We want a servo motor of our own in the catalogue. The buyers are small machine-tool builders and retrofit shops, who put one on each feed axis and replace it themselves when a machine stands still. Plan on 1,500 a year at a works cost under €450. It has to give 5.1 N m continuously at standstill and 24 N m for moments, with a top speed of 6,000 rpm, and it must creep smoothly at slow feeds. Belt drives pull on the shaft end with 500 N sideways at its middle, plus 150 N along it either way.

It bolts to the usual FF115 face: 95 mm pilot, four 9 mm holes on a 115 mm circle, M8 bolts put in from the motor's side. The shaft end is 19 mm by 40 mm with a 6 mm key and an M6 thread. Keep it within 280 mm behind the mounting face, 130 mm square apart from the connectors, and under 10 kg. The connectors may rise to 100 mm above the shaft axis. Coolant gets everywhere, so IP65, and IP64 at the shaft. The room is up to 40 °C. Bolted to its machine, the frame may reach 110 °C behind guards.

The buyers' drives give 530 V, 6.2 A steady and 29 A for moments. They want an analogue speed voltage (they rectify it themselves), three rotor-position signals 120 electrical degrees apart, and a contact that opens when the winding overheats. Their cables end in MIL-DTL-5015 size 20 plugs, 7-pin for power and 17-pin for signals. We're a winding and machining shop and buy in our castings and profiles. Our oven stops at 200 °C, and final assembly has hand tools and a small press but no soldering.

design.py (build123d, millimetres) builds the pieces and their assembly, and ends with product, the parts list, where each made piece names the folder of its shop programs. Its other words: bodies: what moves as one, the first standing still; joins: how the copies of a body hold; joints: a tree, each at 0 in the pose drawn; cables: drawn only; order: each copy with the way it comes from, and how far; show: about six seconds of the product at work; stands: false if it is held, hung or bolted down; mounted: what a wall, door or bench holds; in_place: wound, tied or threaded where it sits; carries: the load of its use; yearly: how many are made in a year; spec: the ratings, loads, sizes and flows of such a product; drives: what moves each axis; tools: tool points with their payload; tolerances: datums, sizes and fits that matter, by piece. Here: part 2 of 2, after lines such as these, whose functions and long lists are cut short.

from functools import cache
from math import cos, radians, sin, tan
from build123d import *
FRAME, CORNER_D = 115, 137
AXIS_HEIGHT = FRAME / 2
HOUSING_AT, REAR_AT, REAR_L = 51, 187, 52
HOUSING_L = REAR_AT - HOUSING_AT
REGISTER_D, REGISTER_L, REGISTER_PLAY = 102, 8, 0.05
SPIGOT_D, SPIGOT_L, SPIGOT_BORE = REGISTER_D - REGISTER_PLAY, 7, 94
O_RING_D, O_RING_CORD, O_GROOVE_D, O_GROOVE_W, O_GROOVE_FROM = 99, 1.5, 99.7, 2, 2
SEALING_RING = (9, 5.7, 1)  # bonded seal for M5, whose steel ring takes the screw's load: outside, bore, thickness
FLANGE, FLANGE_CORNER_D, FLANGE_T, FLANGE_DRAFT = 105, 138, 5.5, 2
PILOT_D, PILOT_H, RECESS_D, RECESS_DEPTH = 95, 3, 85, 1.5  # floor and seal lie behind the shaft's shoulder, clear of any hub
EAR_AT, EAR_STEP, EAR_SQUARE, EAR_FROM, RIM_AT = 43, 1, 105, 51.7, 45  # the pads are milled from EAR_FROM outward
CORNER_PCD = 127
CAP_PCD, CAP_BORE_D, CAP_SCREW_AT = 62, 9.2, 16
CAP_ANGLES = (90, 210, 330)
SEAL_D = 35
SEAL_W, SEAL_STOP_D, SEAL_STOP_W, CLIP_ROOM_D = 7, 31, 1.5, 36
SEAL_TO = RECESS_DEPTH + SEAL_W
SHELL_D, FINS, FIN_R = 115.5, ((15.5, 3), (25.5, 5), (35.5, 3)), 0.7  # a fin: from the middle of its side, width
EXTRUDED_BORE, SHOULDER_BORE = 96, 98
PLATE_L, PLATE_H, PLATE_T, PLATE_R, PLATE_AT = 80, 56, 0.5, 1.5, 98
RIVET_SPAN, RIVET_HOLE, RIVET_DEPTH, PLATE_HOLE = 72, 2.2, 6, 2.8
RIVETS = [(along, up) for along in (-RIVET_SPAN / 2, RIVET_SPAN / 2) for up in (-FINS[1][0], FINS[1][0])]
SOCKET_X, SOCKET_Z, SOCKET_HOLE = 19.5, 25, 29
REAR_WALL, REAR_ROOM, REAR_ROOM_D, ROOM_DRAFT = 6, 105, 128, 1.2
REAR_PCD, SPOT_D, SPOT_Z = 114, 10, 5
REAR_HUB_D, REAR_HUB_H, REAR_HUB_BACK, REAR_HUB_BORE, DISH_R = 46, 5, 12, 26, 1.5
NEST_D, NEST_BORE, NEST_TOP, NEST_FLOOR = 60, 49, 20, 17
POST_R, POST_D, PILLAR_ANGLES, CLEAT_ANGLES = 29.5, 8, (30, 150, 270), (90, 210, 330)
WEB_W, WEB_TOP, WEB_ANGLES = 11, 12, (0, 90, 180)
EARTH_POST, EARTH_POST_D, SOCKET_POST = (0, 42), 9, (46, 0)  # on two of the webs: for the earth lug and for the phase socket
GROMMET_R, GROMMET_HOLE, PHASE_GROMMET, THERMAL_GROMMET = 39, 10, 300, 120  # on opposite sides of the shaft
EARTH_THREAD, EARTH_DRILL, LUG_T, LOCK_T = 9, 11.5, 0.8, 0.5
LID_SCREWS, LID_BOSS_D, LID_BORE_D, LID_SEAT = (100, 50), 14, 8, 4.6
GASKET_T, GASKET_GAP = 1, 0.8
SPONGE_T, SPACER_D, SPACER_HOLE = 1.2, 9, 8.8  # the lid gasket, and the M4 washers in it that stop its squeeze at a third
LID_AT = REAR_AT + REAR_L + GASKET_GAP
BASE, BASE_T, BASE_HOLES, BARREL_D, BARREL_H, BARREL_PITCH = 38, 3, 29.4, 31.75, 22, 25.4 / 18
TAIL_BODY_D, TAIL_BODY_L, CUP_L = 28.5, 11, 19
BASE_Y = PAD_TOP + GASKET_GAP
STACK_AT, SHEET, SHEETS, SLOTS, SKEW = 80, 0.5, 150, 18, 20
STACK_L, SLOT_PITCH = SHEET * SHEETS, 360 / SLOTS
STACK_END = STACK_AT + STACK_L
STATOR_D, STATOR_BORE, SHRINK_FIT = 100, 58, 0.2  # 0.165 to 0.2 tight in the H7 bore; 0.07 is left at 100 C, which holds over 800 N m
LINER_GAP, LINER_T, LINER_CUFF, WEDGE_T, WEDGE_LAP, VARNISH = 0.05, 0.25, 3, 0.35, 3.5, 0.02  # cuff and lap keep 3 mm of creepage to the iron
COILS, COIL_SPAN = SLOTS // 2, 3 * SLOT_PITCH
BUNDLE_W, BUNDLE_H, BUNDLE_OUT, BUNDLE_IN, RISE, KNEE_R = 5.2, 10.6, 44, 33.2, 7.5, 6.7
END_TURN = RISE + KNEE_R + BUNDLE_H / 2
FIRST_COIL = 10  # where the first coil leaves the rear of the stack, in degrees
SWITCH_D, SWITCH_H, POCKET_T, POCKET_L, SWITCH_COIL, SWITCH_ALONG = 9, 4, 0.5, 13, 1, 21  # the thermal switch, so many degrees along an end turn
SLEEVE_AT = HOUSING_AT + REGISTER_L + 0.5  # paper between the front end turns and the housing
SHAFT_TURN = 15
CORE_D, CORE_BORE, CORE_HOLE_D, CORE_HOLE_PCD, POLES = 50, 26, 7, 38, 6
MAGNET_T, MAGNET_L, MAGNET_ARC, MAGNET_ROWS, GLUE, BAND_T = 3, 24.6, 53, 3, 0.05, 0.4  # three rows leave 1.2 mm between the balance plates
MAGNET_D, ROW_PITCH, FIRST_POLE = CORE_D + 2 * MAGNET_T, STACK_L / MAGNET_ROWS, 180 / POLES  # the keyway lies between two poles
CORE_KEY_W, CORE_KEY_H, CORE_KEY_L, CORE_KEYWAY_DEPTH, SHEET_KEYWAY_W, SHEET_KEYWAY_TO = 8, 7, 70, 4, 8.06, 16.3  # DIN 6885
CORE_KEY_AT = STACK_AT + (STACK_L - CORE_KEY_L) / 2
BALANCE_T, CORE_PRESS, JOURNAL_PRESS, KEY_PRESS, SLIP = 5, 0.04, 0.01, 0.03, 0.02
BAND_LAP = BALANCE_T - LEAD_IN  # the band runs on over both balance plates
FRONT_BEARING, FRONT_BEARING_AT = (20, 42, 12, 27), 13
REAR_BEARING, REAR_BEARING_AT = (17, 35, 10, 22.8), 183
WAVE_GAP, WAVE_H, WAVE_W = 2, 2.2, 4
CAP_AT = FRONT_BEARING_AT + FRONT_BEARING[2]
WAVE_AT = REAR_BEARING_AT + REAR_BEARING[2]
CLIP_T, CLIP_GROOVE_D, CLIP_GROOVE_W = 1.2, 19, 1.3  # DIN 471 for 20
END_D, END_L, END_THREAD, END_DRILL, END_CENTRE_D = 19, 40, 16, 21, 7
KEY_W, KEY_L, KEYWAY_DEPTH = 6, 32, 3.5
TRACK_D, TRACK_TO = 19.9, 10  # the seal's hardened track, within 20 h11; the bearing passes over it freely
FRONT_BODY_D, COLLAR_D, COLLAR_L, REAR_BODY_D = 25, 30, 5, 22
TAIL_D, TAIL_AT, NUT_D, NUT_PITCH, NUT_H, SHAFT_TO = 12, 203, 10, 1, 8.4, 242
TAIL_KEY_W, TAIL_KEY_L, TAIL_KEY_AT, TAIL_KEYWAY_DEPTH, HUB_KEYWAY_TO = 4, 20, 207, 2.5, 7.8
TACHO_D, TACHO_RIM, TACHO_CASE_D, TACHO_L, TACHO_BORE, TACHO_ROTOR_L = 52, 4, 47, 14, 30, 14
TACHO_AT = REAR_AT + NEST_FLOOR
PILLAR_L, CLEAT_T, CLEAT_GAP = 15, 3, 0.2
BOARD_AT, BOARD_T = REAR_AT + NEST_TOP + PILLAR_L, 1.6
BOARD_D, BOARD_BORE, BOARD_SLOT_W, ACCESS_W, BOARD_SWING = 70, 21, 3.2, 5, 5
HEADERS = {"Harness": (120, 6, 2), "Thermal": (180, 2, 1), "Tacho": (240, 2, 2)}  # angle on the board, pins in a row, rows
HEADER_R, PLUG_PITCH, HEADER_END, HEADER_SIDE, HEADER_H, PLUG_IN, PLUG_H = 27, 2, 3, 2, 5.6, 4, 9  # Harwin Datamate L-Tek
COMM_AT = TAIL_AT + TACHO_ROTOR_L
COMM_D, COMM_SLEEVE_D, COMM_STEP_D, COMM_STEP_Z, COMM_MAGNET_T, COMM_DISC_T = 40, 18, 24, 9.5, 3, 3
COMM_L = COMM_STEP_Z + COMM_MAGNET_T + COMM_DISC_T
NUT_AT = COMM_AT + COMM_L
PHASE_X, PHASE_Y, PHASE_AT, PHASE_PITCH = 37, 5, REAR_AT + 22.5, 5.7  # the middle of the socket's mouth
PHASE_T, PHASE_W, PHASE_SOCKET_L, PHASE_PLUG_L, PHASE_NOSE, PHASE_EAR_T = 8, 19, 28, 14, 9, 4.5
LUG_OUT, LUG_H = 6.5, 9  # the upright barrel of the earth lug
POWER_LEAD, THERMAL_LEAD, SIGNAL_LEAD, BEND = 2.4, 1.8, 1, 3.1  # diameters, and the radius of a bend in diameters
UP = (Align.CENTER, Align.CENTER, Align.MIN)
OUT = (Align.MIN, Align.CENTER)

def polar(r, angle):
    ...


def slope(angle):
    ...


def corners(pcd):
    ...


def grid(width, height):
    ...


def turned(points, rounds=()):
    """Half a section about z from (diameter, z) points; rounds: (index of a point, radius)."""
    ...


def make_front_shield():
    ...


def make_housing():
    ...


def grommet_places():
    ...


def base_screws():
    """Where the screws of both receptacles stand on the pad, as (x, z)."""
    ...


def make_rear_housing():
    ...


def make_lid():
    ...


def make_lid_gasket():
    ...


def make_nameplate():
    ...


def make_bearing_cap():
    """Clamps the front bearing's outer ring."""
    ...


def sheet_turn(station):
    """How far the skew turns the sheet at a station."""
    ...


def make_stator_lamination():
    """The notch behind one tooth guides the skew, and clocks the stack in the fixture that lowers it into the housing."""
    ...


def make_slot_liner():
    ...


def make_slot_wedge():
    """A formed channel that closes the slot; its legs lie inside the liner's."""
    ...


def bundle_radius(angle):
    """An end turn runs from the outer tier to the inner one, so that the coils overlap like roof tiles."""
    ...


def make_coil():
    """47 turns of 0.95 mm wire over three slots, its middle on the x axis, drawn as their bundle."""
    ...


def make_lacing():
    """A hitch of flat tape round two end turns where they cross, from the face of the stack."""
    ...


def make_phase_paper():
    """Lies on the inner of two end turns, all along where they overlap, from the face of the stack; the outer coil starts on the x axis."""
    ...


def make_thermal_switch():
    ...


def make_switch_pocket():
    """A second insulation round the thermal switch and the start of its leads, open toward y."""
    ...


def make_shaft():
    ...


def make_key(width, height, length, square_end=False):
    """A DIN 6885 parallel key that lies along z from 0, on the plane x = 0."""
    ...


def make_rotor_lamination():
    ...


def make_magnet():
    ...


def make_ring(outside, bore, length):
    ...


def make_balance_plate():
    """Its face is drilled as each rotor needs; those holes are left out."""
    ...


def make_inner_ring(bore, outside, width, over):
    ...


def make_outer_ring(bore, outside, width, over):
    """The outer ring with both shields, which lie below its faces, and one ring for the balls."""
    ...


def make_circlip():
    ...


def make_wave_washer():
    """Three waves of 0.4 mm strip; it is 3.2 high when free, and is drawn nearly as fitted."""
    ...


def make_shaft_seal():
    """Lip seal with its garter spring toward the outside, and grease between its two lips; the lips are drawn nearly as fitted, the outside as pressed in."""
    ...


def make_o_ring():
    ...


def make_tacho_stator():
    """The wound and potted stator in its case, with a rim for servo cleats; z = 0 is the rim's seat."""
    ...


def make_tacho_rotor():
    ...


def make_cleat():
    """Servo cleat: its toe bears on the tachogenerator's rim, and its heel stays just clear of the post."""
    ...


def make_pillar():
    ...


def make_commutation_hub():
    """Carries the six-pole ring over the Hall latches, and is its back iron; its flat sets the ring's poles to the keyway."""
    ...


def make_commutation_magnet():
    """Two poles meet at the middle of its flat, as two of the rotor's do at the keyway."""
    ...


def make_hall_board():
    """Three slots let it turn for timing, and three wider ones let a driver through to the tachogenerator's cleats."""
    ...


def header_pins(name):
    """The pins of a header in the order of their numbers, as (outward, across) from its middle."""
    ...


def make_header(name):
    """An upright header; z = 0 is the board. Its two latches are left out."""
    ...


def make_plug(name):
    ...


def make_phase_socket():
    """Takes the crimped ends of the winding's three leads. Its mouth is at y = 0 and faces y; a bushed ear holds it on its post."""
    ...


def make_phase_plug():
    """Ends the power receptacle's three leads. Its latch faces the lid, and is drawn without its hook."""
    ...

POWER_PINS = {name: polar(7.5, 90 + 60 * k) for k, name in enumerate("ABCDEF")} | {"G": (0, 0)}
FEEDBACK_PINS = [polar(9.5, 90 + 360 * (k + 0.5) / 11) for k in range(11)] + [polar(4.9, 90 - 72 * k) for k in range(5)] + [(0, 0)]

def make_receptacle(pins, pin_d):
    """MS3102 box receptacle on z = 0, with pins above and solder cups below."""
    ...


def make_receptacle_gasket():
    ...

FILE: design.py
def make_grommet():
    with BuildPart() as grommet:
        revolve(turned([(7, -1.5), (13, -1.5), (13, 0), (GROMMET_HOLE, 0), (GROMMET_HOLE, REAR_WALL), (13, REAR_WALL), (13, REAR_WALL + 1.5), (7, REAR_WALL + 1.5)], [(0, 0.7), (1, 0.7), (6, 0.7), (7, 0.7)]), Axis.Z)
    return grommet.part


def make_earth_lug():
    """Right-angle ring terminal for M4, its barrel upright beside the screw."""
    with BuildPart() as lug:
        with BuildSketch():
            Circle(4)
            Rectangle(LUG_OUT, 3.4, align=OUT)
            Circle(2.15, mode=Mode.SUBTRACT)
        extrude(amount=LUG_T)
        with Locations((LUG_OUT, 0)):
            Cylinder(1.9, LUG_H, align=UP)
    return lug.part


# ---------------------------------------------------------------- fasteners

def make_cap_screw(d, length):
    head, key = {3: (5.5, 2.5), 4: (7, 3), 5: (8.5, 4)}[d]
    with BuildPart() as screw:
        revolve(turned([(0, -length), (0.76 * d, -length), (d, 0.12 * d - length), (d, 0), (head, 0), (head, 0.9 * d), (head - 0.16 * d, d), (0, d)]), Axis.Z)
        with BuildSketch(Plane.XY.offset(d)):
            RegularPolygon(key / 2, 6, major_radius=False)
        extrude(amount=-0.55 * d, mode=Mode.SUBTRACT)
    return screw.part


def make_nut():
    with BuildPart() as nut:
        with BuildSketch():
            RegularPolygon(8, 6, major_radius=False)
        extrude(amount=NUT_H)
        revolve(turned([(NUT_D, 0), (16, 0), (18.6, 1), (18.6, NUT_H - 1), (16, NUT_H), (NUT_D, NUT_H)]), Axis.Z, mode=Mode.INTERSECT)
    return nut.part


def make_drive_rivet():
    """Its flutes, 2.5 across, cut into the hole; the shank is drawn plain."""
    shank = RIVET_HOLE + 0.04
    with BuildPart() as rivet:
        revolve(turned([(0, -4.8), (shank - 0.6, -4.8), (shank, -4.2), (shank, 0), (4, 0), (4, 1.3), (0, 1.3)], [(5, 1.2)]), Axis.Z)
    return rivet.part


# ---------------------------------------------------------------- places

MOTOR = Location(Plane((0, 0, AXIS_HEIGHT), x_dir=(-1, 0, 0), z_dir=(0, 1, 0)))
FACING_FRONT = Rot(180, 0, 0)
STACK_MIDDLE = STACK_AT + STACK_L / 2
SLOT_ANGLES = [sheet_turn(STACK_MIDDLE) + SLOT_PITCH * k for k in range(SLOTS)]  # at the middle of the stack
COIL_STARTS = [FIRST_COIL + 2 * SLOT_PITCH * k for k in range(COILS)]  # at its rear face
POLE_ANGLES = [SHAFT_TURN + FIRST_POLE + 360 / POLES * k for k in range(POLES)]
SWITCH_R, SWITCH_ANGLE = bundle_radius(SWITCH_ALONG), COIL_STARTS[SWITCH_COIL] + SWITCH_ALONG


def at(station, xy=(0, 0), turn=0):
    return MOTOR * Location((*xy, station), (0, 0, turn))


def on_pad(x, z, y):
    return MOTOR * Location((x, y, REAR_AT + z), (-90, 0, 0))


def on_side(along, up, out):
    return MOTOR * Location((FRAME / 2 + out, up, PLATE_AT + along), (0, 90, 0))


def on_board(name):
    angle = HEADERS[name][0]
    return at(BOARD_AT + BOARD_T, polar(HEADER_R, angle), angle)


def point(x, y, station):
    return [-x, station, AXIS_HEIGHT + y]


def copies(piece, count):
    return [f"{piece}-{k + 1}" for k in range(count)]


# ---------------------------------------------------------------- leads

def through(xy, station, way):
    return ["frame", point(*xy, station), [-way[0], way[2], way[1]]]


def lead(d, colour, *points):
    return {"d": d, "finish": f"{colour} plastic", "through": list(points)}


def round_the_winding(radius, start, end, lift):
    """Points of a lead that lies on the rear end turns, from one angle to another."""
    steps = max(round(abs(end - start) / 30), 1)
    return [through(polar(radius, angle), STACK_END + END_TURN + lift, (*polar(end - start, angle + 90), 0)) for angle in (start + (end - start) * k / steps for k in range(steps + 1))]


def on_coil(coil, angle, climb, heading=1):
    """Where a lead leaves an end turn or, with a negative climb, enters it, so many degrees along it."""
    turn = COIL_STARTS[0] + 2 * SLOT_PITCH * coil + angle
    return through(polar(bundle_radius(angle), turn), STACK_END + END_TURN, (*polar(heading, turn + 90), climb))


def run(d, *corners):
    """Points of a lead that goes straight from corner to corner, each (x, y, station), and takes them at its bending radius."""
    corners = [Vector(corner) for corner in corners]
    ways = [(b - a).normalized() for a, b in zip(corners, corners[1:])]
    marks = [(corners[0], ways[0])]
    for corner, before, after in zip(corners[1:], ways, ways[1:]):
        reach = BEND * d * slope(before.get_angle(after) / 2)
        marks += [(corner - before * reach, before), (corner + after * reach, after)]
    return [through((place.X, place.Y), place.Z, tuple(way)) for place, way in [*marks, (corners[-1], ways[-1])]]


def beside(radius, angle, across=0):
    (x, y), (dx, dy) = polar(radius, angle), polar(across, angle + 90)
    return x + dx, y + dy


def cup(side, pin):
    return side * SOCKET_X + pin[0], BASE_Y - CUP_L, REAR_AT + SOCKET_Z - pin[1]


def over_plug(name, pin):
    """The first two corners of a lead that leaves a plug on the board; the inner row rises higher."""
    out, across = header_pins(name)[pin]
    xy, top = beside(HEADER_R + out, HEADERS[name][0], across), BOARD_AT + BOARD_T + PLUG_H
    return [(*xy, top), (*xy, top + 6 - out)]


def winding_lead(colour, coil, along, bend, offset, pole):
    """From the start of a phase, so many degrees along an end turn, by a bend at (radius, angle, lift), through the grommet to the phase socket."""
    top, station, (radius, angle, lift) = STACK_END + END_TURN, PHASE_AT + PHASE_PITCH * pole, bend
    x, y = beside(GROMMET_R + offset[0], PHASE_GROMMET, offset[1])
    return lead(POWER_LEAD, colour, *run(POWER_LEAD, (*polar(bundle_radius(along), COIL_STARTS[coil] + along), top), (*polar(radius, angle), top + lift), (x, y, top + max(lift, 9 - lift)),
                                         (x, y, station), (PHASE_X, y, station), (PHASE_X, PHASE_Y - PHASE_SOCKET_L, station)))


def power_lead(colour, pin, pole):
    (x, y, start), end, plug = cup(1, POWER_PINS[pin]), PHASE_AT + PHASE_PITCH * pole, PHASE_Y + PHASE_PLUG_L
    return lead(POWER_LEAD, colour, *run(POWER_LEAD, (x, y, start), (x, y - 5, start), (PHASE_X, plug + 5, end), (PHASE_X, plug, end)))


def earth_lead():
    """Its loop lets the receptacle rise 40 mm further than the phase leads do, so that it parts last."""
    (x, y, start), (lug_x, lug_y), far = cup(1, POWER_PINS["E"]), (EARTH_POST[0] + LUG_OUT, EARTH_POST[1]), REAR_AT + REAR_L
    return lead(POWER_LEAD, "green", *run(POWER_LEAD, (x, y, start), (x, lug_y, start), (x, lug_y, far), (lug_x, lug_y, far), (lug_x, lug_y, REAR_AT + NEST_TOP + LUG_H)))


def coil_link(coil):
    """From the end of a coil to the start of the next one of its phase; the three phases lie one above another."""
    start = COIL_STARTS[0] + 2 * SLOT_PITCH * coil
    arc = round_the_winding(STATOR_BORE / 2 + 2.5, start + 78, start + 140, 1 + 1.6 * (coil % 3))
    return lead(1.5, "white", on_coil(coil, 52, 0.3), *arc, on_coil(coil + 3, 45, -0.3))


def star_link(coil):
    middle = COIL_STARTS[coil] + 72
    return lead(1.5, "white", on_coil(coil, 52, 0.3), through(polar(BUNDLE_OUT - 3, middle), STACK_END + END_TURN + 3, (*polar(1, middle + 90), 0)), on_coil(coil + 1, 52, -0.3))


def thermal_lead(pin, side):
    """From the switch along the end turns, through a grommet of its own, and round the board's edge to its plug."""
    level, floor, plug = STACK_END + END_TURN + POCKET_T + SWITCH_H / 2, REAR_AT + WEB_TOP + 4, over_plug("Thermal", pin)
    grommet, riser = polar(GROMMET_R + side, THERMAL_GROMMET), (-BOARD_D / 2 - 5 - side, plug[0][1])
    return lead(THERMAL_LEAD, "yellow", *run(THERMAL_LEAD, (*beside(SWITCH_R + side, SWITCH_ANGLE, SWITCH_D / 2 - 0.2), level), (*beside(SWITCH_R + side, SWITCH_ANGLE, POCKET_L + 2), level),
                                             (*grommet, level + 2), (*grommet, floor), (riser[0], grommet[1] / 2, floor), (*riser, floor), (*riser, plug[1][2]), *plug[::-1]))


def tacho_lead(pin, colour):
    (out, across), angle, plug = header_pins("Tacho")[pin], HEADERS["Tacho"][0], over_plug("Tacho", pin)
    low, riser = TACHO_AT + TACHO_L - 3.5 + out, beside(BOARD_D / 2 + 4 - out, angle, across)
    return lead(SIGNAL_LEAD, colour, *run(SIGNAL_LEAD, (*beside(TACHO_CASE_D / 2 - 0.1, angle, across), low), (*riser, low), (*riser, plug[1][2]), *plug[::-1]))


def harness_lead(pin, colour, contact):
    """From the harness plug over the board's edge to a cup; those for the front cups pass under the others."""
    plug, (x, y, station) = over_plug("Harness", pin), cup(-1, FEEDBACK_PINS[contact])
    lane = y - 5.5 - FEEDBACK_PINS[contact][1] / 5
    return lead(SIGNAL_LEAD, colour, *run(SIGNAL_LEAD, *plug, (x, lane, plug[1][2]), (x, lane, station), (x, y, station)))


if __name__ == "__main__":
    stator_lamination, slot_liner, slot_wedge, coil, lacing = make_stator_lamination(), make_slot_liner(), make_slot_wedge(), make_coil(), make_lacing()
    phase_paper, rotor_lamination, magnet, balance_plate = make_phase_paper(), make_rotor_lamination(), make_magnet(), make_balance_plate()
    o_ring, grommet, cleat, pillar, rivet, base_gasket = make_o_ring(), make_grommet(), make_cleat(), make_pillar(), make_drive_rivet(), make_receptacle_gasket()
    m5x20, m5x16, m4x12, m4x8, m3x10, m3x6 = (make_cap_screw(*size) for size in ((5, 20), (5, 16), (4, 12), (4, 8), (3, 10), (3, 6)))
    sealing_ring, spacer = make_ring(*SEALING_RING), make_ring(SPACER_D, 4.3, GASKET_GAP)
    groove, ring_t = O_GROOVE_FROM + O_GROOVE_W / 2, SEALING_RING[2]
    assembly = Compound(children=[
        at(HOUSING_AT) * make_housing(),  # Housing-1
        at(0) * make_front_shield(),  # Front shield-1
        at(REAR_AT) * make_rear_housing(),  # Rear housing-1
        at(LID_AT) * make_lid(),  # Lid-1
        at(LID_AT - (GASKET_GAP + SPONGE_T) / 2) * make_lid_gasket(),  # Lid gasket-1
        *[at(station) * o_ring for station in (HOUSING_AT + groove, REAR_AT - groove)],  # O-ring
        *[at(EAR_AT, xy) * FACING_FRONT * m5x20 for xy in corners(CORNER_PCD)],  # Corner screw
        *[at(REAR_AT + SPOT_Z + ring_t, xy) * m5x16 for xy in corners(REAR_PCD)],  # Rear screw
        *[at(CAP_SCREW_AT - ring_t, polar(CAP_PCD / 2, angle)) * sealing_ring for angle in CAP_ANGLES],  # Sealing ring
        *[at(REAR_AT + SPOT_Z, xy) * sealing_ring for xy in corners(REAR_PCD)],  # Sealing ring
        *[at(REAR_AT + REAR_L, xy) * spacer for xy in grid(*LID_SCREWS)],  # Lid spacer washer
        *[at(LID_AT + LID_SEAT, xy) * m4x12 for xy in grid(*LID_SCREWS)],  # Lid screw
        on_side(0, 0, 0) * make_nameplate(),  # Nameplate-1
        *[on_side(along, up, PLATE_T) * rivet for along, up in RIVETS],  # Drive rivet
        *[at(STACK_AT + SHEET * k, turn=sheet_turn(STACK_AT + SHEET * (k + 0.5))) * stator_lamination for k in range(SHEETS)],  # Stator lamination
        at(SLEEVE_AT) * make_ring(SHOULDER_BORE, SHOULDER_BORE - 2 * LINER_T, STACK_AT - SLEEVE_AT - 0.5),  # Winding sleeve-1
        *[at(STACK_MIDDLE, turn=angle) * slot_liner for angle in SLOT_ANGLES],  # Slot liner
        *[at(STACK_MIDDLE, turn=angle) * slot_wedge for angle in SLOT_ANGLES],  # Slot wedge
        *[at(STACK_MIDDLE, turn=start + (COIL_SPAN - SKEW) / 2) * coil for start in COIL_STARTS],  # Stator coil
        *[at(STACK_END, turn=start) * phase_paper for start in COIL_STARTS],  # Phase paper
        *[at(STACK_AT, turn=start - SKEW + COIL_SPAN) * FACING_FRONT * phase_paper for start in COIL_STARTS],  # Phase paper
        *[at(STACK_END, turn=start + SLOT_PITCH / 2) * lacing for start in COIL_STARTS],  # Lacing tape
        *[at(STACK_AT, turn=start - SKEW + SLOT_PITCH / 2) * FACING_FRONT * lacing for start in COIL_STARTS],  # Lacing tape
        at(STACK_END + END_TURN, polar(SWITCH_R, SWITCH_ANGLE), SWITCH_ANGLE) * make_switch_pocket(),  # Switch pocket-1
        at(STACK_END + END_TURN + POCKET_T, polar(SWITCH_R, SWITCH_ANGLE)) * make_thermal_switch(),  # Thermal switch-1
        at(0, turn=SHAFT_TURN) * make_shaft(),  # Shaft-1
        at(-END_L, polar(END_D / 2 - KEYWAY_DEPTH, SHAFT_TURN), SHAFT_TURN) * make_key(KEY_W, KEY_W, KEY_L, square_end=True),  # Key-1
        at(CORE_KEY_AT, polar(CORE_BORE / 2 - CORE_KEYWAY_DEPTH, SHAFT_TURN), SHAFT_TURN) * make_key(CORE_KEY_W, CORE_KEY_H, CORE_KEY_L),  # Core key-1
        *[at(station) * balance_plate for station in (STACK_AT - BALANCE_T, STACK_END)],  # Balance plate
        *[at(STACK_AT + SHEET * k, turn=SHAFT_TURN) * rotor_lamination for k in range(SHEETS)],  # Rotor lamination
        *[at(STACK_AT + ROW_PITCH * (row + 0.5) - MAGNET_L / 2, turn=angle) * magnet for row in range(MAGNET_ROWS) for angle in POLE_ANGLES],  # Rotor magnet
        at(STACK_AT - BAND_LAP) * make_ring(MAGNET_D + 2 * BAND_T, MAGNET_D, STACK_L + 2 * BAND_LAP),  # Rotor band-1
        at(FRONT_BEARING_AT) * make_inner_ring(*FRONT_BEARING),  # Front bearing inner ring-1
        at(FRONT_BEARING_AT) * make_outer_ring(*FRONT_BEARING),  # Front bearing outer ring-1
        at(REAR_BEARING_AT) * make_inner_ring(*REAR_BEARING),  # Rear bearing inner ring-1
        at(REAR_BEARING_AT) * make_outer_ring(*REAR_BEARING),  # Rear bearing outer ring-1
        at(FRONT_BEARING_AT - CLIP_T) * make_circlip(),  # Circlip-1
        at(CAP_AT) * make_bearing_cap(),  # Bearing cap-1
        *[at(CAP_SCREW_AT - ring_t, polar(CAP_PCD / 2, angle)) * FACING_FRONT * m5x20 for angle in CAP_ANGLES],  # Bearing cap screw
        at(WAVE_AT + WAVE_GAP - WAVE_H) * make_wave_washer(),  # Wave washer-1
        at(RECESS_DEPTH) * make_shaft_seal(),  # Shaft seal-1
        at(TAIL_KEY_AT, polar(TAIL_D / 2 - TAIL_KEYWAY_DEPTH, SHAFT_TURN), SHAFT_TURN) * make_key(TAIL_KEY_W, TAIL_KEY_W, TAIL_KEY_L),  # Tail key-1
        at(TACHO_AT) * make_tacho_stator(),  # Tachogenerator stator-1
        at(TAIL_AT, turn=SHAFT_TURN) * make_tacho_rotor(),  # Tachogenerator rotor-1
        *[at(REAR_AT + NEST_TOP + CLEAT_GAP, polar(POST_R, angle), angle) * cleat for angle in CLEAT_ANGLES],  # Servo cleat
        *[at(REAR_AT + NEST_TOP + CLEAT_GAP + CLEAT_T, polar(POST_R, angle)) * m3x10 for angle in CLEAT_ANGLES],  # Cleat screw
        *[at(REAR_AT + NEST_TOP, polar(POST_R, angle), angle) * pillar for angle in PILLAR_ANGLES],  # Pillar
        at(BOARD_AT) * make_hall_board(),  # Hall sensor board-1
        *[at(BOARD_AT + BOARD_T, polar(POST_R, angle)) * m3x6 for angle in PILLAR_ANGLES],  # Board screw
        on_board("Harness") * make_header("Harness"),  # Harness socket-1
        on_board("Harness") * make_plug("Harness"),  # Harness plug-1
        on_board("Thermal") * make_header("Thermal"),  # Thermal socket-1
        on_board("Thermal") * make_plug("Thermal"),  # Thermal plug-1
        on_board("Tacho") * make_header("Tacho"),  # Tacho socket-1
        on_board("Tacho") * make_plug("Tacho"),  # Tacho plug-1
        at(COMM_AT, turn=SHAFT_TURN) * make_commutation_hub(),  # Commutation hub-1
        at(COMM_AT + COMM_STEP_Z, turn=SHAFT_TURN) * make_commutation_magnet(),  # Commutation magnet-1
        at(NUT_AT) * make_nut(),  # Tail nut-1
        *[at(REAR_AT, xy) * grommet for xy in grommet_places()],  # Grommet
        at(PHASE_AT, (PHASE_X, PHASE_Y)) * make_phase_socket(),  # Phase socket-1
        at(PHASE_AT, (PHASE_X, PHASE_Y)) * make_phase_plug(),  # Phase plug-1
        at(REAR_AT + NEST_TOP + PHASE_EAR_T, SOCKET_POST) * m4x12,  # Phase socket screw-1
        at(REAR_AT + NEST_TOP, EARTH_POST) * make_earth_lug(),  # Earth lug-1
        at(REAR_AT + NEST_TOP + LUG_T, EARTH_POST) * make_ring(8, 4.3, LOCK_T),  # Earth lock washer-1
        at(REAR_AT + NEST_TOP + LUG_T + LOCK_T, EARTH_POST) * m4x8,  # Earth screw-1
        *[on_pad(side * SOCKET_X, SOCKET_Z, BASE_Y - (GASKET_GAP + GASKET_T) / 2) * base_gasket for side in (1, -1)],  # Receptacle gasket
        on_pad(SOCKET_X, SOCKET_Z, BASE_Y) * make_receptacle(POWER_PINS.values(), 2.4),  # Power receptacle-1
        on_pad(-SOCKET_X, SOCKET_Z, BASE_Y) * make_receptacle(FEEDBACK_PINS, 1.6),  # Feedback receptacle-1
        *[on_pad(x, z, BASE_Y + BASE_T) * m3x10 for x, z in base_screws()],  # Receptacle screw
    ])

AXIS, FROM_REAR, FROM_FRONT, FROM_ABOVE, FROM_SIDE = [0, -1, 0], [0, 1, 0], [0, -1, 0], [0, 0, 1], [-1, 0, 0]
ALONG_SKEW = {"from": FROM_REAR, "travel": STACK_L + 10, "lead": 360 / SKEW * STACK_L, "at": point(0, 0, STACK_MIDDLE)}
STATOR_SHEETS, ROTOR_SHEETS = copies("Stator lamination", SHEETS), copies("Rotor lamination", SHEETS)
LINERS, WEDGES, WINDING = copies("Slot liner", SLOTS), copies("Slot wedge", SLOTS), copies("Stator coil", COILS)
LACING, MAGNETS, SEALING_RINGS = copies("Lacing tape", 2 * COILS), copies("Rotor magnet", POLES * MAGNET_ROWS), copies("Sealing ring", 7)
PAPERS = copies("Phase paper", 2 * COILS)
BLACK = "#26272a paint"
TACHO = "brushless tachogenerator, 6 poles, 3 phases, 52 mm, hollow shaft 12"


def step(names, way, travel):
    return {"put": [names] if isinstance(names, str) else names, "from": way, "travel": travel}


def outward(angle, length=1):
    x, y = polar(length, angle)
    return [-x, 0, y]


def made(folder, material, finish):
    return {"folder": folder, "material": material, "finish": finish}


def bought(name, material, finish, grams, **more):
    return {"bought": name, "material": material, "finish": finish, "grams": grams, **more}


def fit(d, z, size, **more):
    return {"at": [0, d / 2, z], "size": size, **more}


def level(d, z, within):
    return {"at": [0, d / 2, z], "place": within}


def standard(name, finish="blackened steel"):
    return {"bought": name, "finish": finish}


product = {
    "name": "Brushless AC servo motor, 115 mm frame, 5.1 N m",
    "yearly": 1500,
    "pieces": {
        "Housing": made("housing", "aluminium 6063-T6", BLACK),
        "Front shield": made("front_shield", "aluminium A356", "#6f6e69 paint") | {"inside": BLACK},
        "Rear housing": made("rear_housing", "aluminium A356", BLACK),
        "Lid": made("lid", "aluminium A356", BLACK),
        "Lid gasket": made("lid_gasket", "foam", "black rubber"),  # closed-cell silicone sponge
        "Nameplate": made("nameplate", "aluminium 5052-H32", "aluminium"),
        "Stator lamination": made("stator_lamination", "electrical steel M400-50A", "steel"),
        "Rotor lamination": made("rotor_lamination", "electrical steel M400-50A", "steel"),
        "Shaft": made("shaft", "steel C45", "steel"),
        "Balance plate": made("balance_plate", "brass C360", "brass"),
        "Bearing cap": made("bearing_cap", "free-cutting steel 11SMnPb30", "zinc steel"),
        "Commutation hub": made("commutation_hub", "free-cutting steel 11SMnPb30", "zinc steel"),
        "Hall sensor board": made("hall_board", "FR4", "green plastic"),
        "Stator coil": bought("enamelled copper wire 0.95 mm, grade 2, class H, 47 turns", "copper", "copper", 85),
        "Slot liner": bought("aramid paper slot liner 0.25 mm, class H", "aramid paper", "#e6dcb8 plastic", 0.6),
        "Slot wedge": bought("formed aramid slot closer 0.35 mm, class H", "aramid paper", "#d9c98f plastic", 0.4),
        "Phase paper": bought("aramid phase paper 0.35 mm, class H", "aramid paper", "#e6dcb8 plastic", 0.1),
        "Winding sleeve": bought("aramid paper 0.25 mm, class H, a strip 20 wide", "aramid paper", "#e6dcb8 plastic", 1.5),
        "Lacing tape": bought("polyester lacing tape 1.2 mm", "fabric", "white fabric", 0.05),
        "Thermal switch": bought("bimetal thermal switch, normally closed, opens at 155 C, 250 V 2.5 A, in an insulating cap, with PTFE leads in 4 kV glass sleeving", "steel", "white plastic", 1.5),
        "Switch pocket": bought("aramid and polyimide insulating sleeve, closed at one end, two plies, 0.5 mm, 4 kV, class H", "aramid paper", "#c98a2c plastic", 0.2),
        "Rotor magnet": bought("Sm2Co17 arc magnet 56 x 50.1 x 24.6, 53 degrees, ground; north and south outward in turn", "samarium cobalt", "#77787c steel", 15),
        "Rotor band": bought("glass banding tape in epoxy, 0.4 mm", "glass epoxy", "#c9b878 plastic", 10),
        # Both bearings are 2Z, C3, with high-temperature grease
        "Front bearing inner ring": standard("BEARING 6004", "steel"),
        "Front bearing outer ring": standard("BEARING 6004", "steel"),
        "Rear bearing inner ring": standard("BEARING 6003", "steel"),
        "Rear bearing outer ring": standard("BEARING 6003", "steel"),
        "Circlip": bought("circlip DIN 471 20 x 1.2", "spring steel", "blackened steel", 1.4, flexible=True),
        "Wave washer": bought("wave spring washer for a 35 mm bearing, 34.2 x 26.2 x 0.4, 3 waves, 3.2 mm free, 100 N at 2 mm", "spring steel", "blackened steel", 1.2, flexible=True),
        "Shaft seal": bought("radial shaft seal DIN 3760 AS 20 x 35 x 7 FKM, with a dust lip, greased", "rubber FKM", "black rubber", 7),
        "O-ring": {"bought": f"ORING {O_RING_D}x{O_RING_CORD}", "material": "rubber FKM", "finish": "black rubber"},
        "Sealing ring": bought("bonded seal M5, 5.7 x 9 x 1, steel ring with an FKM lip", "steel", "zinc steel", 0.25),
        "Key": bought("parallel key DIN 6885 AB 6 x 6 x 32", "steel C45", "steel", 9),
        "Core key": bought("parallel key DIN 6885 A 8 x 7 x 70", "steel C45", "steel", 30),
        "Tail key": bought("parallel key DIN 6885 A 4 x 4 x 20", "steel C45", "steel", 2.4),
        "Tachogenerator stator": bought(TACHO, "steel", "#8d9096 steel", 105),
        "Tachogenerator rotor": bought(TACHO, "steel", "#55565a steel", 55),
        "Commutation magnet": bought("ferrite ring magnet 40 x 24 x 3 with a flat in its bore, 6 poles on its face, set from the flat", "ferrite", "#3a3a3c plastic", 12),
        "Servo cleat": bought("servo mount cleat 11 mm for M3", "stainless steel 303", "steel", 2),
        "Pillar": bought("hexagon pillar M3 x 15, male and female", "brass C360", "brass", 3.2, threads=[
            {"male": True, "d": 3, "pitch": 0.5, "from": [0, 0, 0], "to": [0, 0, -6]}, {"male": False, "d": 3, "pitch": 0.5, "from": [0, 0, PILLAR_L], "to": [0, 0, PILLAR_L - 8]}]),
        "Harness socket": bought("Harwin Datamate L-Tek header, 2 x 6 pins, keyed and latched, 120 V 3 A, 125 C", "PPS-GF40", "black plastic", 0.9),
        "Harness plug": bought("Harwin Datamate L-Tek crimp plug, 2 x 6 poles, keyed, 120 V 3 A, 125 C", "PPS-GF40", "black plastic", 0.8),
        "Thermal socket": bought("Harwin Datamate L-Tek header, 2 pins, keyed and latched, 120 V 3 A, 125 C", "PPS-GF40", "black plastic", 0.3),
        "Thermal plug": bought("Harwin Datamate L-Tek crimp plug, 2 poles, keyed, 120 V 3 A, 125 C", "PPS-GF40", "black plastic", 0.2),
        "Tacho socket": bought("Harwin Datamate L-Tek header, 2 x 2 pins, keyed and latched, 120 V 3 A, 125 C", "PPS-GF40", "black plastic", 0.4),
        "Tacho plug": bought("Harwin Datamate L-Tek crimp plug, 2 x 2 poles, keyed, 120 V 3 A, 125 C", "PPS-GF40", "black plastic", 0.3),
        "Phase socket": bought("3-pole crimp socket, 5.7 mm pitch, keyed, with a bushed mounting ear, 600 V 30 A, 125 C", "PPS-GF40", "black plastic", 7),
        "Phase plug": bought("3-pole crimp plug, 5.7 mm pitch, keyed and latched, 600 V 30 A, 125 C", "PPS-GF40", "black plastic", 5),
        "Power receptacle": bought("box receptacle connector MS3102E20-15P, 7 pins, 700 V 23 A", "aluminium", "#353a2e paint", 45),
        "Feedback receptacle": bought("box receptacle connector MS3102E20-29P, 17 pins, 700 V 13 A", "aluminium", "#353a2e paint", 45),
        "Receptacle gasket": bought("flange gasket for shell size 20, 1 mm", "rubber CR", "black rubber", 1),
        "Grommet": bought("grommet 7 x 10 x 6", "silicone", "black rubber", 0.6),
        "Earth lug": bought("right-angle ring terminal M4, 1.5 mm2", "copper", "tin", 0.9),
        "Earth lock washer": bought("serrated lock washer DIN 6798 A 4.3", "spring steel", "zinc steel", 0.14),
        "Lid spacer washer": standard("ISO7089 M4", "zinc steel"),
        "Drive rivet": bought("round head hammer drive rivet, size 2 x 4.8, knurled", "stainless steel 304", "steel", 0.25),

        # Pillars, tail nut and all screws but the earth screw go in with medium thread lock; M5 at 3 N m, M4 at 1.5 N m, M3 at 0.4 N m, the nut at 10 N m.
        "Corner screw": standard("ISO4762 M5x20"),
        "Bearing cap screw": standard("ISO4762 M5x20"),
        "Rear screw": standard("ISO4762 M5x16"),
        "Lid screw": standard("ISO4762 M4x12"),
        "Phase socket screw": standard("ISO4762 M4x12"),
        "Earth screw": standard("ISO4762 M4x8", "zinc steel"),
        "Receptacle screw": standard("ISO4762 M3x10"),
        "Cleat screw": standard("ISO4762 M3x10"),
        "Board screw": standard("ISO4762 M3x6"),
        "Tail nut": standard("ISO4032 M10x1", "zinc steel"),
    },
    "bodies": {
        "frame": ["Housing-1"],
        "rotor": ["Shaft-1", "Key-1", "Core key-1", "Tail key-1", *copies("Balance plate", 2), *ROTOR_SHEETS, *MAGNETS, "Rotor band-1", "Front bearing inner ring-1", "Rear bearing inner ring-1",
                  "Circlip-1", "Tachogenerator rotor-1", "Commutation hub-1", "Commutation magnet-1", "Tail nut-1"],
    },
    "joins": [
        *[[sheet, "Housing-1", "press"] for sheet in STATOR_SHEETS],
        # In both stacks, glue is the sheets' bonding coat, and in the winding its varnish. A liner or magnet sticks to every sheet along it, and is listed with one
        ["Winding sleeve-1", "Housing-1", "glue"],
        *[[sheet, behind, "glue"] for sheets in (STATOR_SHEETS, ROTOR_SHEETS) for sheet, behind in zip(sheets, sheets[1:])],
        *[[liner, STATOR_SHEETS[SHEETS // 2], "glue"] for liner in LINERS],
        *[[wedge, liner, "glue"] for wedge, liner in zip(WEDGES, LINERS)],
        *[[coil, LINERS[(2 * k + side) % SLOTS], "glue"] for k, coil in enumerate(WINDING) for side in (0, 3)],
        *[[tape, WINDING[k % COILS], "tie"] for k, tape in enumerate(LACING)],
        *[[paper, WINDING[(k - 1 if k < COILS else k + 1) % COILS], "glue"] for k, paper in enumerate(PAPERS)],
        ["Switch pocket-1", WINDING[SWITCH_COIL], "glue"],
        ["Thermal switch-1", "Switch pocket-1", "glue"],
        *[[piece, "Shaft-1", "press"] for piece in (*ROTOR_SHEETS, *copies("Balance plate", 2), "Front bearing inner ring-1", "Rear bearing inner ring-1", "Key-1", "Core key-1")],
        *[[magnet, ROTOR_SHEETS[round((k // POLES + 0.5) * SHEETS / MAGNET_ROWS)], "glue"] for k, magnet in enumerate(MAGNETS)],
        *[["Rotor band-1", piece, "glue"] for piece in (*MAGNETS, *copies("Balance plate", 2))],
        ["Circlip-1", "Shaft-1", "snap"],
        ["Shaft seal-1", "Front shield-1", "press"],
        ["Commutation magnet-1", "Commutation hub-1", "glue"],
        *[[rivet, "Housing-1", "press"] for rivet in copies("Drive rivet", 4)],
        *[[f"{name} socket-1", "Hall sensor board-1", "solder"] for name in HEADERS],
        *[[f"{name} plug-1", f"{name} socket-1", "press"] for name in (*HEADERS, "Phase")],  # held by their contacts and latches
    ],
    "joints": [{"name": "shaft", "type": "hinge", "on": "frame", "moves": "rotor", "at": point(0, 0, FRONT_BEARING_AT + FRONT_BEARING[2] / 2), "axis": AXIS}],
    # 141 turns a phase in 0.7 T: 4 x 141 x 0.7 T x 75 mm x 28.5 mm, less 2% for the skew, is 0.83 N m per A, or 87 V per 1,000 rpm.
    # As on the nameplate, rated is the continuous stall torque and speed the highest speed; they are not one working point.
    # Voltage: 530 V drives 5.1 N m to 5,300 rpm, 3 N m to 5,600 rpm, and the free shaft to 6,000 rpm, where the winding gives 520 V.
    # Heat, for a frame of 100 C in a room of 40 C: the copper loses 107 W at 5.1 N m; iron, bearings and seal add 40 W at 3,000 rpm and 90 W at 5,000.
    # Bolted to a machine (200 W) it holds 5.1 N m to 5,000 rpm, which is 2.7 kW; in free air (115 W) 5.1 N m at stall, 4.2 N m at 3,000 rpm and 2.4 N m at 5,000.
    "drives": [{"joint": "shaft", "by": ["Stator coil-1", "Rotor band-1"], "rated": 5.1, "peak": 24, "speed": 36000, "brake": False}],
    "tools": [{"on": "Shaft-1", "at": point(0, 0, -END_L / 2), "payload_kg": 50}],  # the shaft carries no payload of its own: this is its radial load of 500 N
    # Power: 530 V from the drive, 6.2 A steady and 29 A for moments, on pins A (U), B (V) and F (W) of the power receptacle; its contacts bear 23 A without end, and the peak for seconds.
    # 1.5 mm2 leads go to the phase plug, and from its socket to three phases of three coils in star. U, V, W turns the shaft clockwise as seen from its end.
    # Earth: pin E, 1.5 mm2 to a lug on a screw of its own in the rear housing.
    # Feedback: 12 V, under 50 mA, from the drive to the Hall board; its three outputs, the four tachogenerator leads and the thermal switch return by the harness plug to the feedback receptacle.
    # Thermal switch: cap and pocket round it, and insulation and sleeving on its two leads, give reinforced insulation from the winding. The drive watches it, limits the current and carries the stop circuit.
    "cables": [
        winding_lead("red", 7, 14, (41.6, 304, 2), (0.75, 1.3), -1),
        winding_lead("black", 5, 36, (42, 270, 4.5), (0.75, -1.3), 0),
        winding_lead("blue", 6, 48, (36.6, 298, 2), (-1.5, 0), 1),
        *[coil_link(coil) for coil in range(5, 11)],
        star_link(2), star_link(3),
        power_lead("red", "A", -1), power_lead("black", "B", 0), power_lead("blue", "F", 1),
        earth_lead(),
        thermal_lead(0, -1), thermal_lead(1, 1),
        *[tacho_lead(pin, colour) for pin, colour in enumerate(("brown", "orange", "violet", "grey"))],
        *[harness_lead(pin, colour, contact) for pin, (colour, contact) in enumerate(zip(
            ("red", "black", "white", "blue", "green", "yellow", "brown", "orange", "violet", "grey", "yellow"), (7, 6, 5, 4, 3, 2, 8, 9, 10, 0, 1)))],
    ],
    "order": [
        {"group": "thermal switch", "steps": [{"put": ["Switch pocket-1"]}, step("Thermal switch-1", outward(SWITCH_ANGLE + 90), POCKET_L + 2)]},
        {"group": "stator", "steps": [
            {"put": STATOR_SHEETS[:1]},
            *[step(sheet, FROM_REAR, 5) for sheet in STATOR_SHEETS[1:]],
            {"put": LINERS, **ALONG_SKEW},
            # Each closer slides in over its coil's wires while the end turns are still loose. These are pressed to shape last, so the finished coils are listed after the closers
            {"put": WEDGES, **ALONG_SKEW},
            *[{"put": [coil], "in_place": "wound"} for coil in WINDING],
            step(PAPERS[:COILS], FROM_REAR, 15),
            step(PAPERS[COILS:], FROM_FRONT, 15),
            {"put": LACING, "in_place": "tied"},
            step("@thermal switch", FROM_REAR, 10)]},
        # The rotor's sheets are stacked to length on a keyed mandrel and baked into one pack
        {"group": "core", "steps": [
            {"put": ROTOR_SHEETS[:1]},
            *[step(sheet, FROM_REAR, 5) for sheet in ROTOR_SHEETS[1:]]]},
        # The front bearing is clamped in its shield on the bench, where the cap can be held and its holes seen
        {"group": "front end", "steps": [
            {"put": ["Front shield-1"]},
            step(["Front bearing inner ring-1", "Front bearing outer ring-1"], FROM_REAR, 50),
            step("Bearing cap-1", FROM_REAR, 40),
            step(SEALING_RINGS[:3], FROM_FRONT, 25),
            step(copies("Bearing cap screw", 3), FROM_FRONT, 42),
            step("O-ring-1", FROM_REAR, 10)]},
        # Plates and pack go on warm, the pack from a mandrel whose key lies in line with the shaft's
        {"group": "rotor", "steps": [
            {"put": ["Shaft-1"]},
            step("Balance plate-1", FROM_REAR, SHAFT_TO - STACK_AT + 10),
            step("Core key-1", outward(SHAFT_TURN), 25),
            *[step(piece, FROM_REAR, SHAFT_TO - STACK_AT + 10) for piece in ("@core", "Balance plate-2")],
            *[step(magnet, outward(angle), 15) for magnet, angle in zip(MAGNETS, POLE_ANGLES * MAGNET_ROWS)],
            {"put": ["Rotor band-1"], "in_place": "wound"},
            step(["Rear bearing inner ring-1", "Rear bearing outer ring-1"], FROM_REAR, 62),
            step("@front end", FROM_FRONT, 105),  # pressed by a sleeve that passes the seal's bore and bears on the inner ring
            step("Circlip-1", FROM_FRONT, 57)]},
        {"group": "rear end", "steps": [
            {"put": ["Rear housing-1"]},
            step("O-ring-2", FROM_FRONT, 10),
            step(copies("Grommet", 2), FROM_FRONT, 20),
            step("Wave washer-1", FROM_FRONT, 20)]},
        {"group": "board", "steps": [
            {"put": ["Hall sensor board-1"]},
            step([f"{name} socket-1" for name in HEADERS], FROM_REAR, 10)]},
        {"put": ["Housing-1"]},
        step("Winding sleeve-1", FROM_FRONT, 35),
        step("@stator", FROM_REAR, HOUSING_L),
        step("@rotor", FROM_FRONT, SHAFT_TO - HOUSING_AT + 5),
        # A ball-ended driver reaches each corner screw through the mounting hole in front of it, 7 degrees off its axis
        *[{"put": [screw], "path": [[0, -22, 0], [-x / 3, 0, y / 3]]} for screw, (x, y) in zip(copies("Corner screw", 4), corners(CORNER_PCD))],
        # The winding's leads end in crimped contacts, which are led through the grommets while the rear housing stands 40 mm off, and then click into their housings
        step("@rear end", FROM_REAR, 65),
        step(SEALING_RINGS[3:], FROM_REAR, 55),
        step(copies("Rear screw", 4), FROM_REAR, 70),
        step("Phase socket-1", FROM_REAR, 45),
        step("Phase socket screw-1", FROM_REAR, 45),
        # The receptacles are soldered on the bench; their plugs and the earth lug go in ahead of them, through the holes in the pad
        step(copies("Receptacle gasket", 2), FROM_ABOVE, 10),
        step(["Power receptacle-1", "Feedback receptacle-1"], FROM_ABOVE, 25),
        {"put": ["Phase plug-1"], "path": [[0, 0, PHASE_NOSE + 1], [0, 45, 0]]},
        step(copies("Receptacle screw", 8), FROM_ABOVE, 32),
        step("Earth lug-1", FROM_REAR, 45),
        step("Earth lock washer-1", FROM_REAR, 45),
        step("Earth screw-1", FROM_REAR, 50),
        {"put": ["Tail key-1"], "path": [outward(SHAFT_TURN, 4), [0, 40, 0]]},
        step(["Tachogenerator stator-1", "Tachogenerator rotor-1"], FROM_REAR, 45),
        step(copies("Servo cleat", 3), FROM_REAR, 40),
        step(copies("Cleat screw", 3), FROM_REAR, 45),
        step(copies("Pillar", 3), FROM_REAR, 45),
        step("@board", FROM_REAR, 25),
        step(copies("Board screw", 3), FROM_REAR, 25),
        step([f"{name} plug-1" for name in HEADERS], FROM_REAR, 20),
        {"group": "commutator", "steps": [{"put": ["Commutation hub-1"]}, step("Commutation magnet-1", FROM_FRONT, 15)]},
        step("@commutator", FROM_REAR, 28),
        step("Tail nut-1", FROM_REAR, 14),  # board and tachogenerator are now timed against the back-EMF, the cleats through the board's slots
        step("Lid gasket-1", FROM_REAR, 10),
        step(copies("Lid spacer washer", 4), FROM_REAR, 10),
        step("Lid-1", FROM_REAR, 10),
        step(copies("Lid screw", 4), FROM_REAR, 20),
        step("Shaft seal-1", FROM_FRONT, 52),  # over a thimble that covers keyway and shoulder
        step("Key-1", outward(SHAFT_TURN), 10),
        step("Nameplate-1", FROM_SIDE, 10),
        step(copies("Drive rivet", 4), FROM_SIDE, 10),
    ],
    "show": [
        {"move": {"shaft": 90}, "seconds": 0.7}, {"move": {"shaft": 180}, "seconds": 0.7}, {"move": {"shaft": -180}, "seconds": 1.2},
        {"move": {"shaft": 1080}, "seconds": 2.2, "steady": True}, {"move": {"shaft": 0}, "seconds": 1.5},
    ],
    # The lengths from the front bearing to the rear keep the 1.8 mm over the Hall latches within 1 mm, and the wave washer's 2 mm within 0.45
    "tolerances": {
        "Housing": {"general": "ISO 2768-mK", "datums": [[0, (REGISTER_D + SHELL_D) / 4, 0], [0, REGISTER_D / 2, REGISTER_L / 2]], "features": [
            fit(REGISTER_D, REGISTER_L / 2, "H7"), fit(REGISTER_D, HOUSING_L - REGISTER_L / 2, "H7", position=0.04), fit(STATOR_D, STACK_MIDDLE - HOUSING_AT, "H7", position=0.04),
            level((REGISTER_D + SHELL_D) / 2, HOUSING_L, 0.1)]},
        "Front shield": {"general": "ISO 2768-mK", "datums": [[0, (REGISTER_D + FRAME) / 4, HOUSING_AT], [0, SPIGOT_D / 2, HOUSING_AT + SPIGOT_L - 2]], "features": [
            fit(SPIGOT_D, HOUSING_AT + SPIGOT_L - 2, "h7"), fit(FRONT_BEARING[1], CAP_AT - 4, "H7", position=0.04, ra=0.8), fit(PILOT_D, -PILOT_H / 2, "js7", position=0.06), fit(SEAL_D, SEAL_TO - SEAL_W / 2, "H8"),
            level((CLIP_ROOM_D + FRONT_BEARING[1]) / 2, FRONT_BEARING_AT, 0.05), level((PILOT_D + FLANGE) / 2, 0, 0.1)]},
        "Rear housing": {"general": "ISO 2768-mK", "datums": [[0, -(REGISTER_D + FRAME) / 4, 0], [0, SPIGOT_D / 2, 2 - SPIGOT_L]], "features": [
            fit(SPIGOT_D, 2 - SPIGOT_L, "h7"), fit(REAR_BEARING[1], 0, "H7", position=0.04, ra=0.8), fit(TACHO_D, NEST_FLOOR + 1, "H8", position=0.06),
            level((REAR_HUB_BORE + REAR_BEARING[1]) / 2, WAVE_AT + WAVE_GAP - REAR_AT, 0.05), level((TACHO_D + NEST_D) / 2 - 2, NEST_TOP, 0.1)]},
        "Shaft": {"general": "ISO 2768-mK", "datums": [[0, FRONT_BEARING[0] / 2, FRONT_BEARING_AT + 5], [0, REAR_BEARING[0] / 2, REAR_BEARING_AT + 5], [0, (FRONT_BEARING[0] + FRONT_BODY_D) / 4, CAP_AT]], "features": [
            *[fit(d + JOURNAL_PRESS, z, "js6", ra=0.4) for d, z in ((END_D, -END_L / 2), (FRONT_BEARING[0], FRONT_BEARING_AT + 5), (REAR_BEARING[0], REAR_BEARING_AT + 5))],
            fit(TRACK_D, TRACK_TO / 2, "js7", ra=0.4), level((REAR_BEARING[0] + REAR_BODY_D) / 2, REAR_BEARING_AT, 0.1), level((TAIL_D + REAR_BEARING[0]) / 2, TAIL_AT, 0.1)]},
        "Commutation hub": {"general": "ISO 2768-mK", "datums": [[0, (TAIL_D + COMM_SLEEVE_D) / 4, 0], [0, TAIL_D / 2, COMM_L / 2]], "features": [
            fit(TAIL_D, COMM_L / 2, "H7"), level((COMM_STEP_D + COMM_D) / 2, COMM_STEP_Z + COMM_MAGNET_T, 0.05)]},
    },
    "carries": [{"on": ["Shaft-1"], "newtons": 500}],
    "stands": False,
    "mounted": ["Front shield-1"],
    "spec": {
        "grams": 8000,
        "volts": 530, "watts": 3300,  # the supply, 530 V at 6.2 A; the shaft's lasting output is 2.7 kW at most
        "ip": 65, "rpm": 6000,
        "celsius": [0, 100], "ambient": 100,  # the frame, and the air shut in round the board, at rated torque in a room of 40 C
        "mates": [["Front shield-1", "PCD 115"], ["Shaft-1", "M6"]],
        "loads": [{"on": "Shaft-1", "newtons": 500, "way": [0, 0, -1], "at": point(0, 0, -END_L / 2)}, {"on": "Shaft-1", "newtons": 150, "way": FROM_REAR, "at": point(0, 0, -END_L)},
                  {"joint": "shaft", "newton_metres": 24}],
    },
}
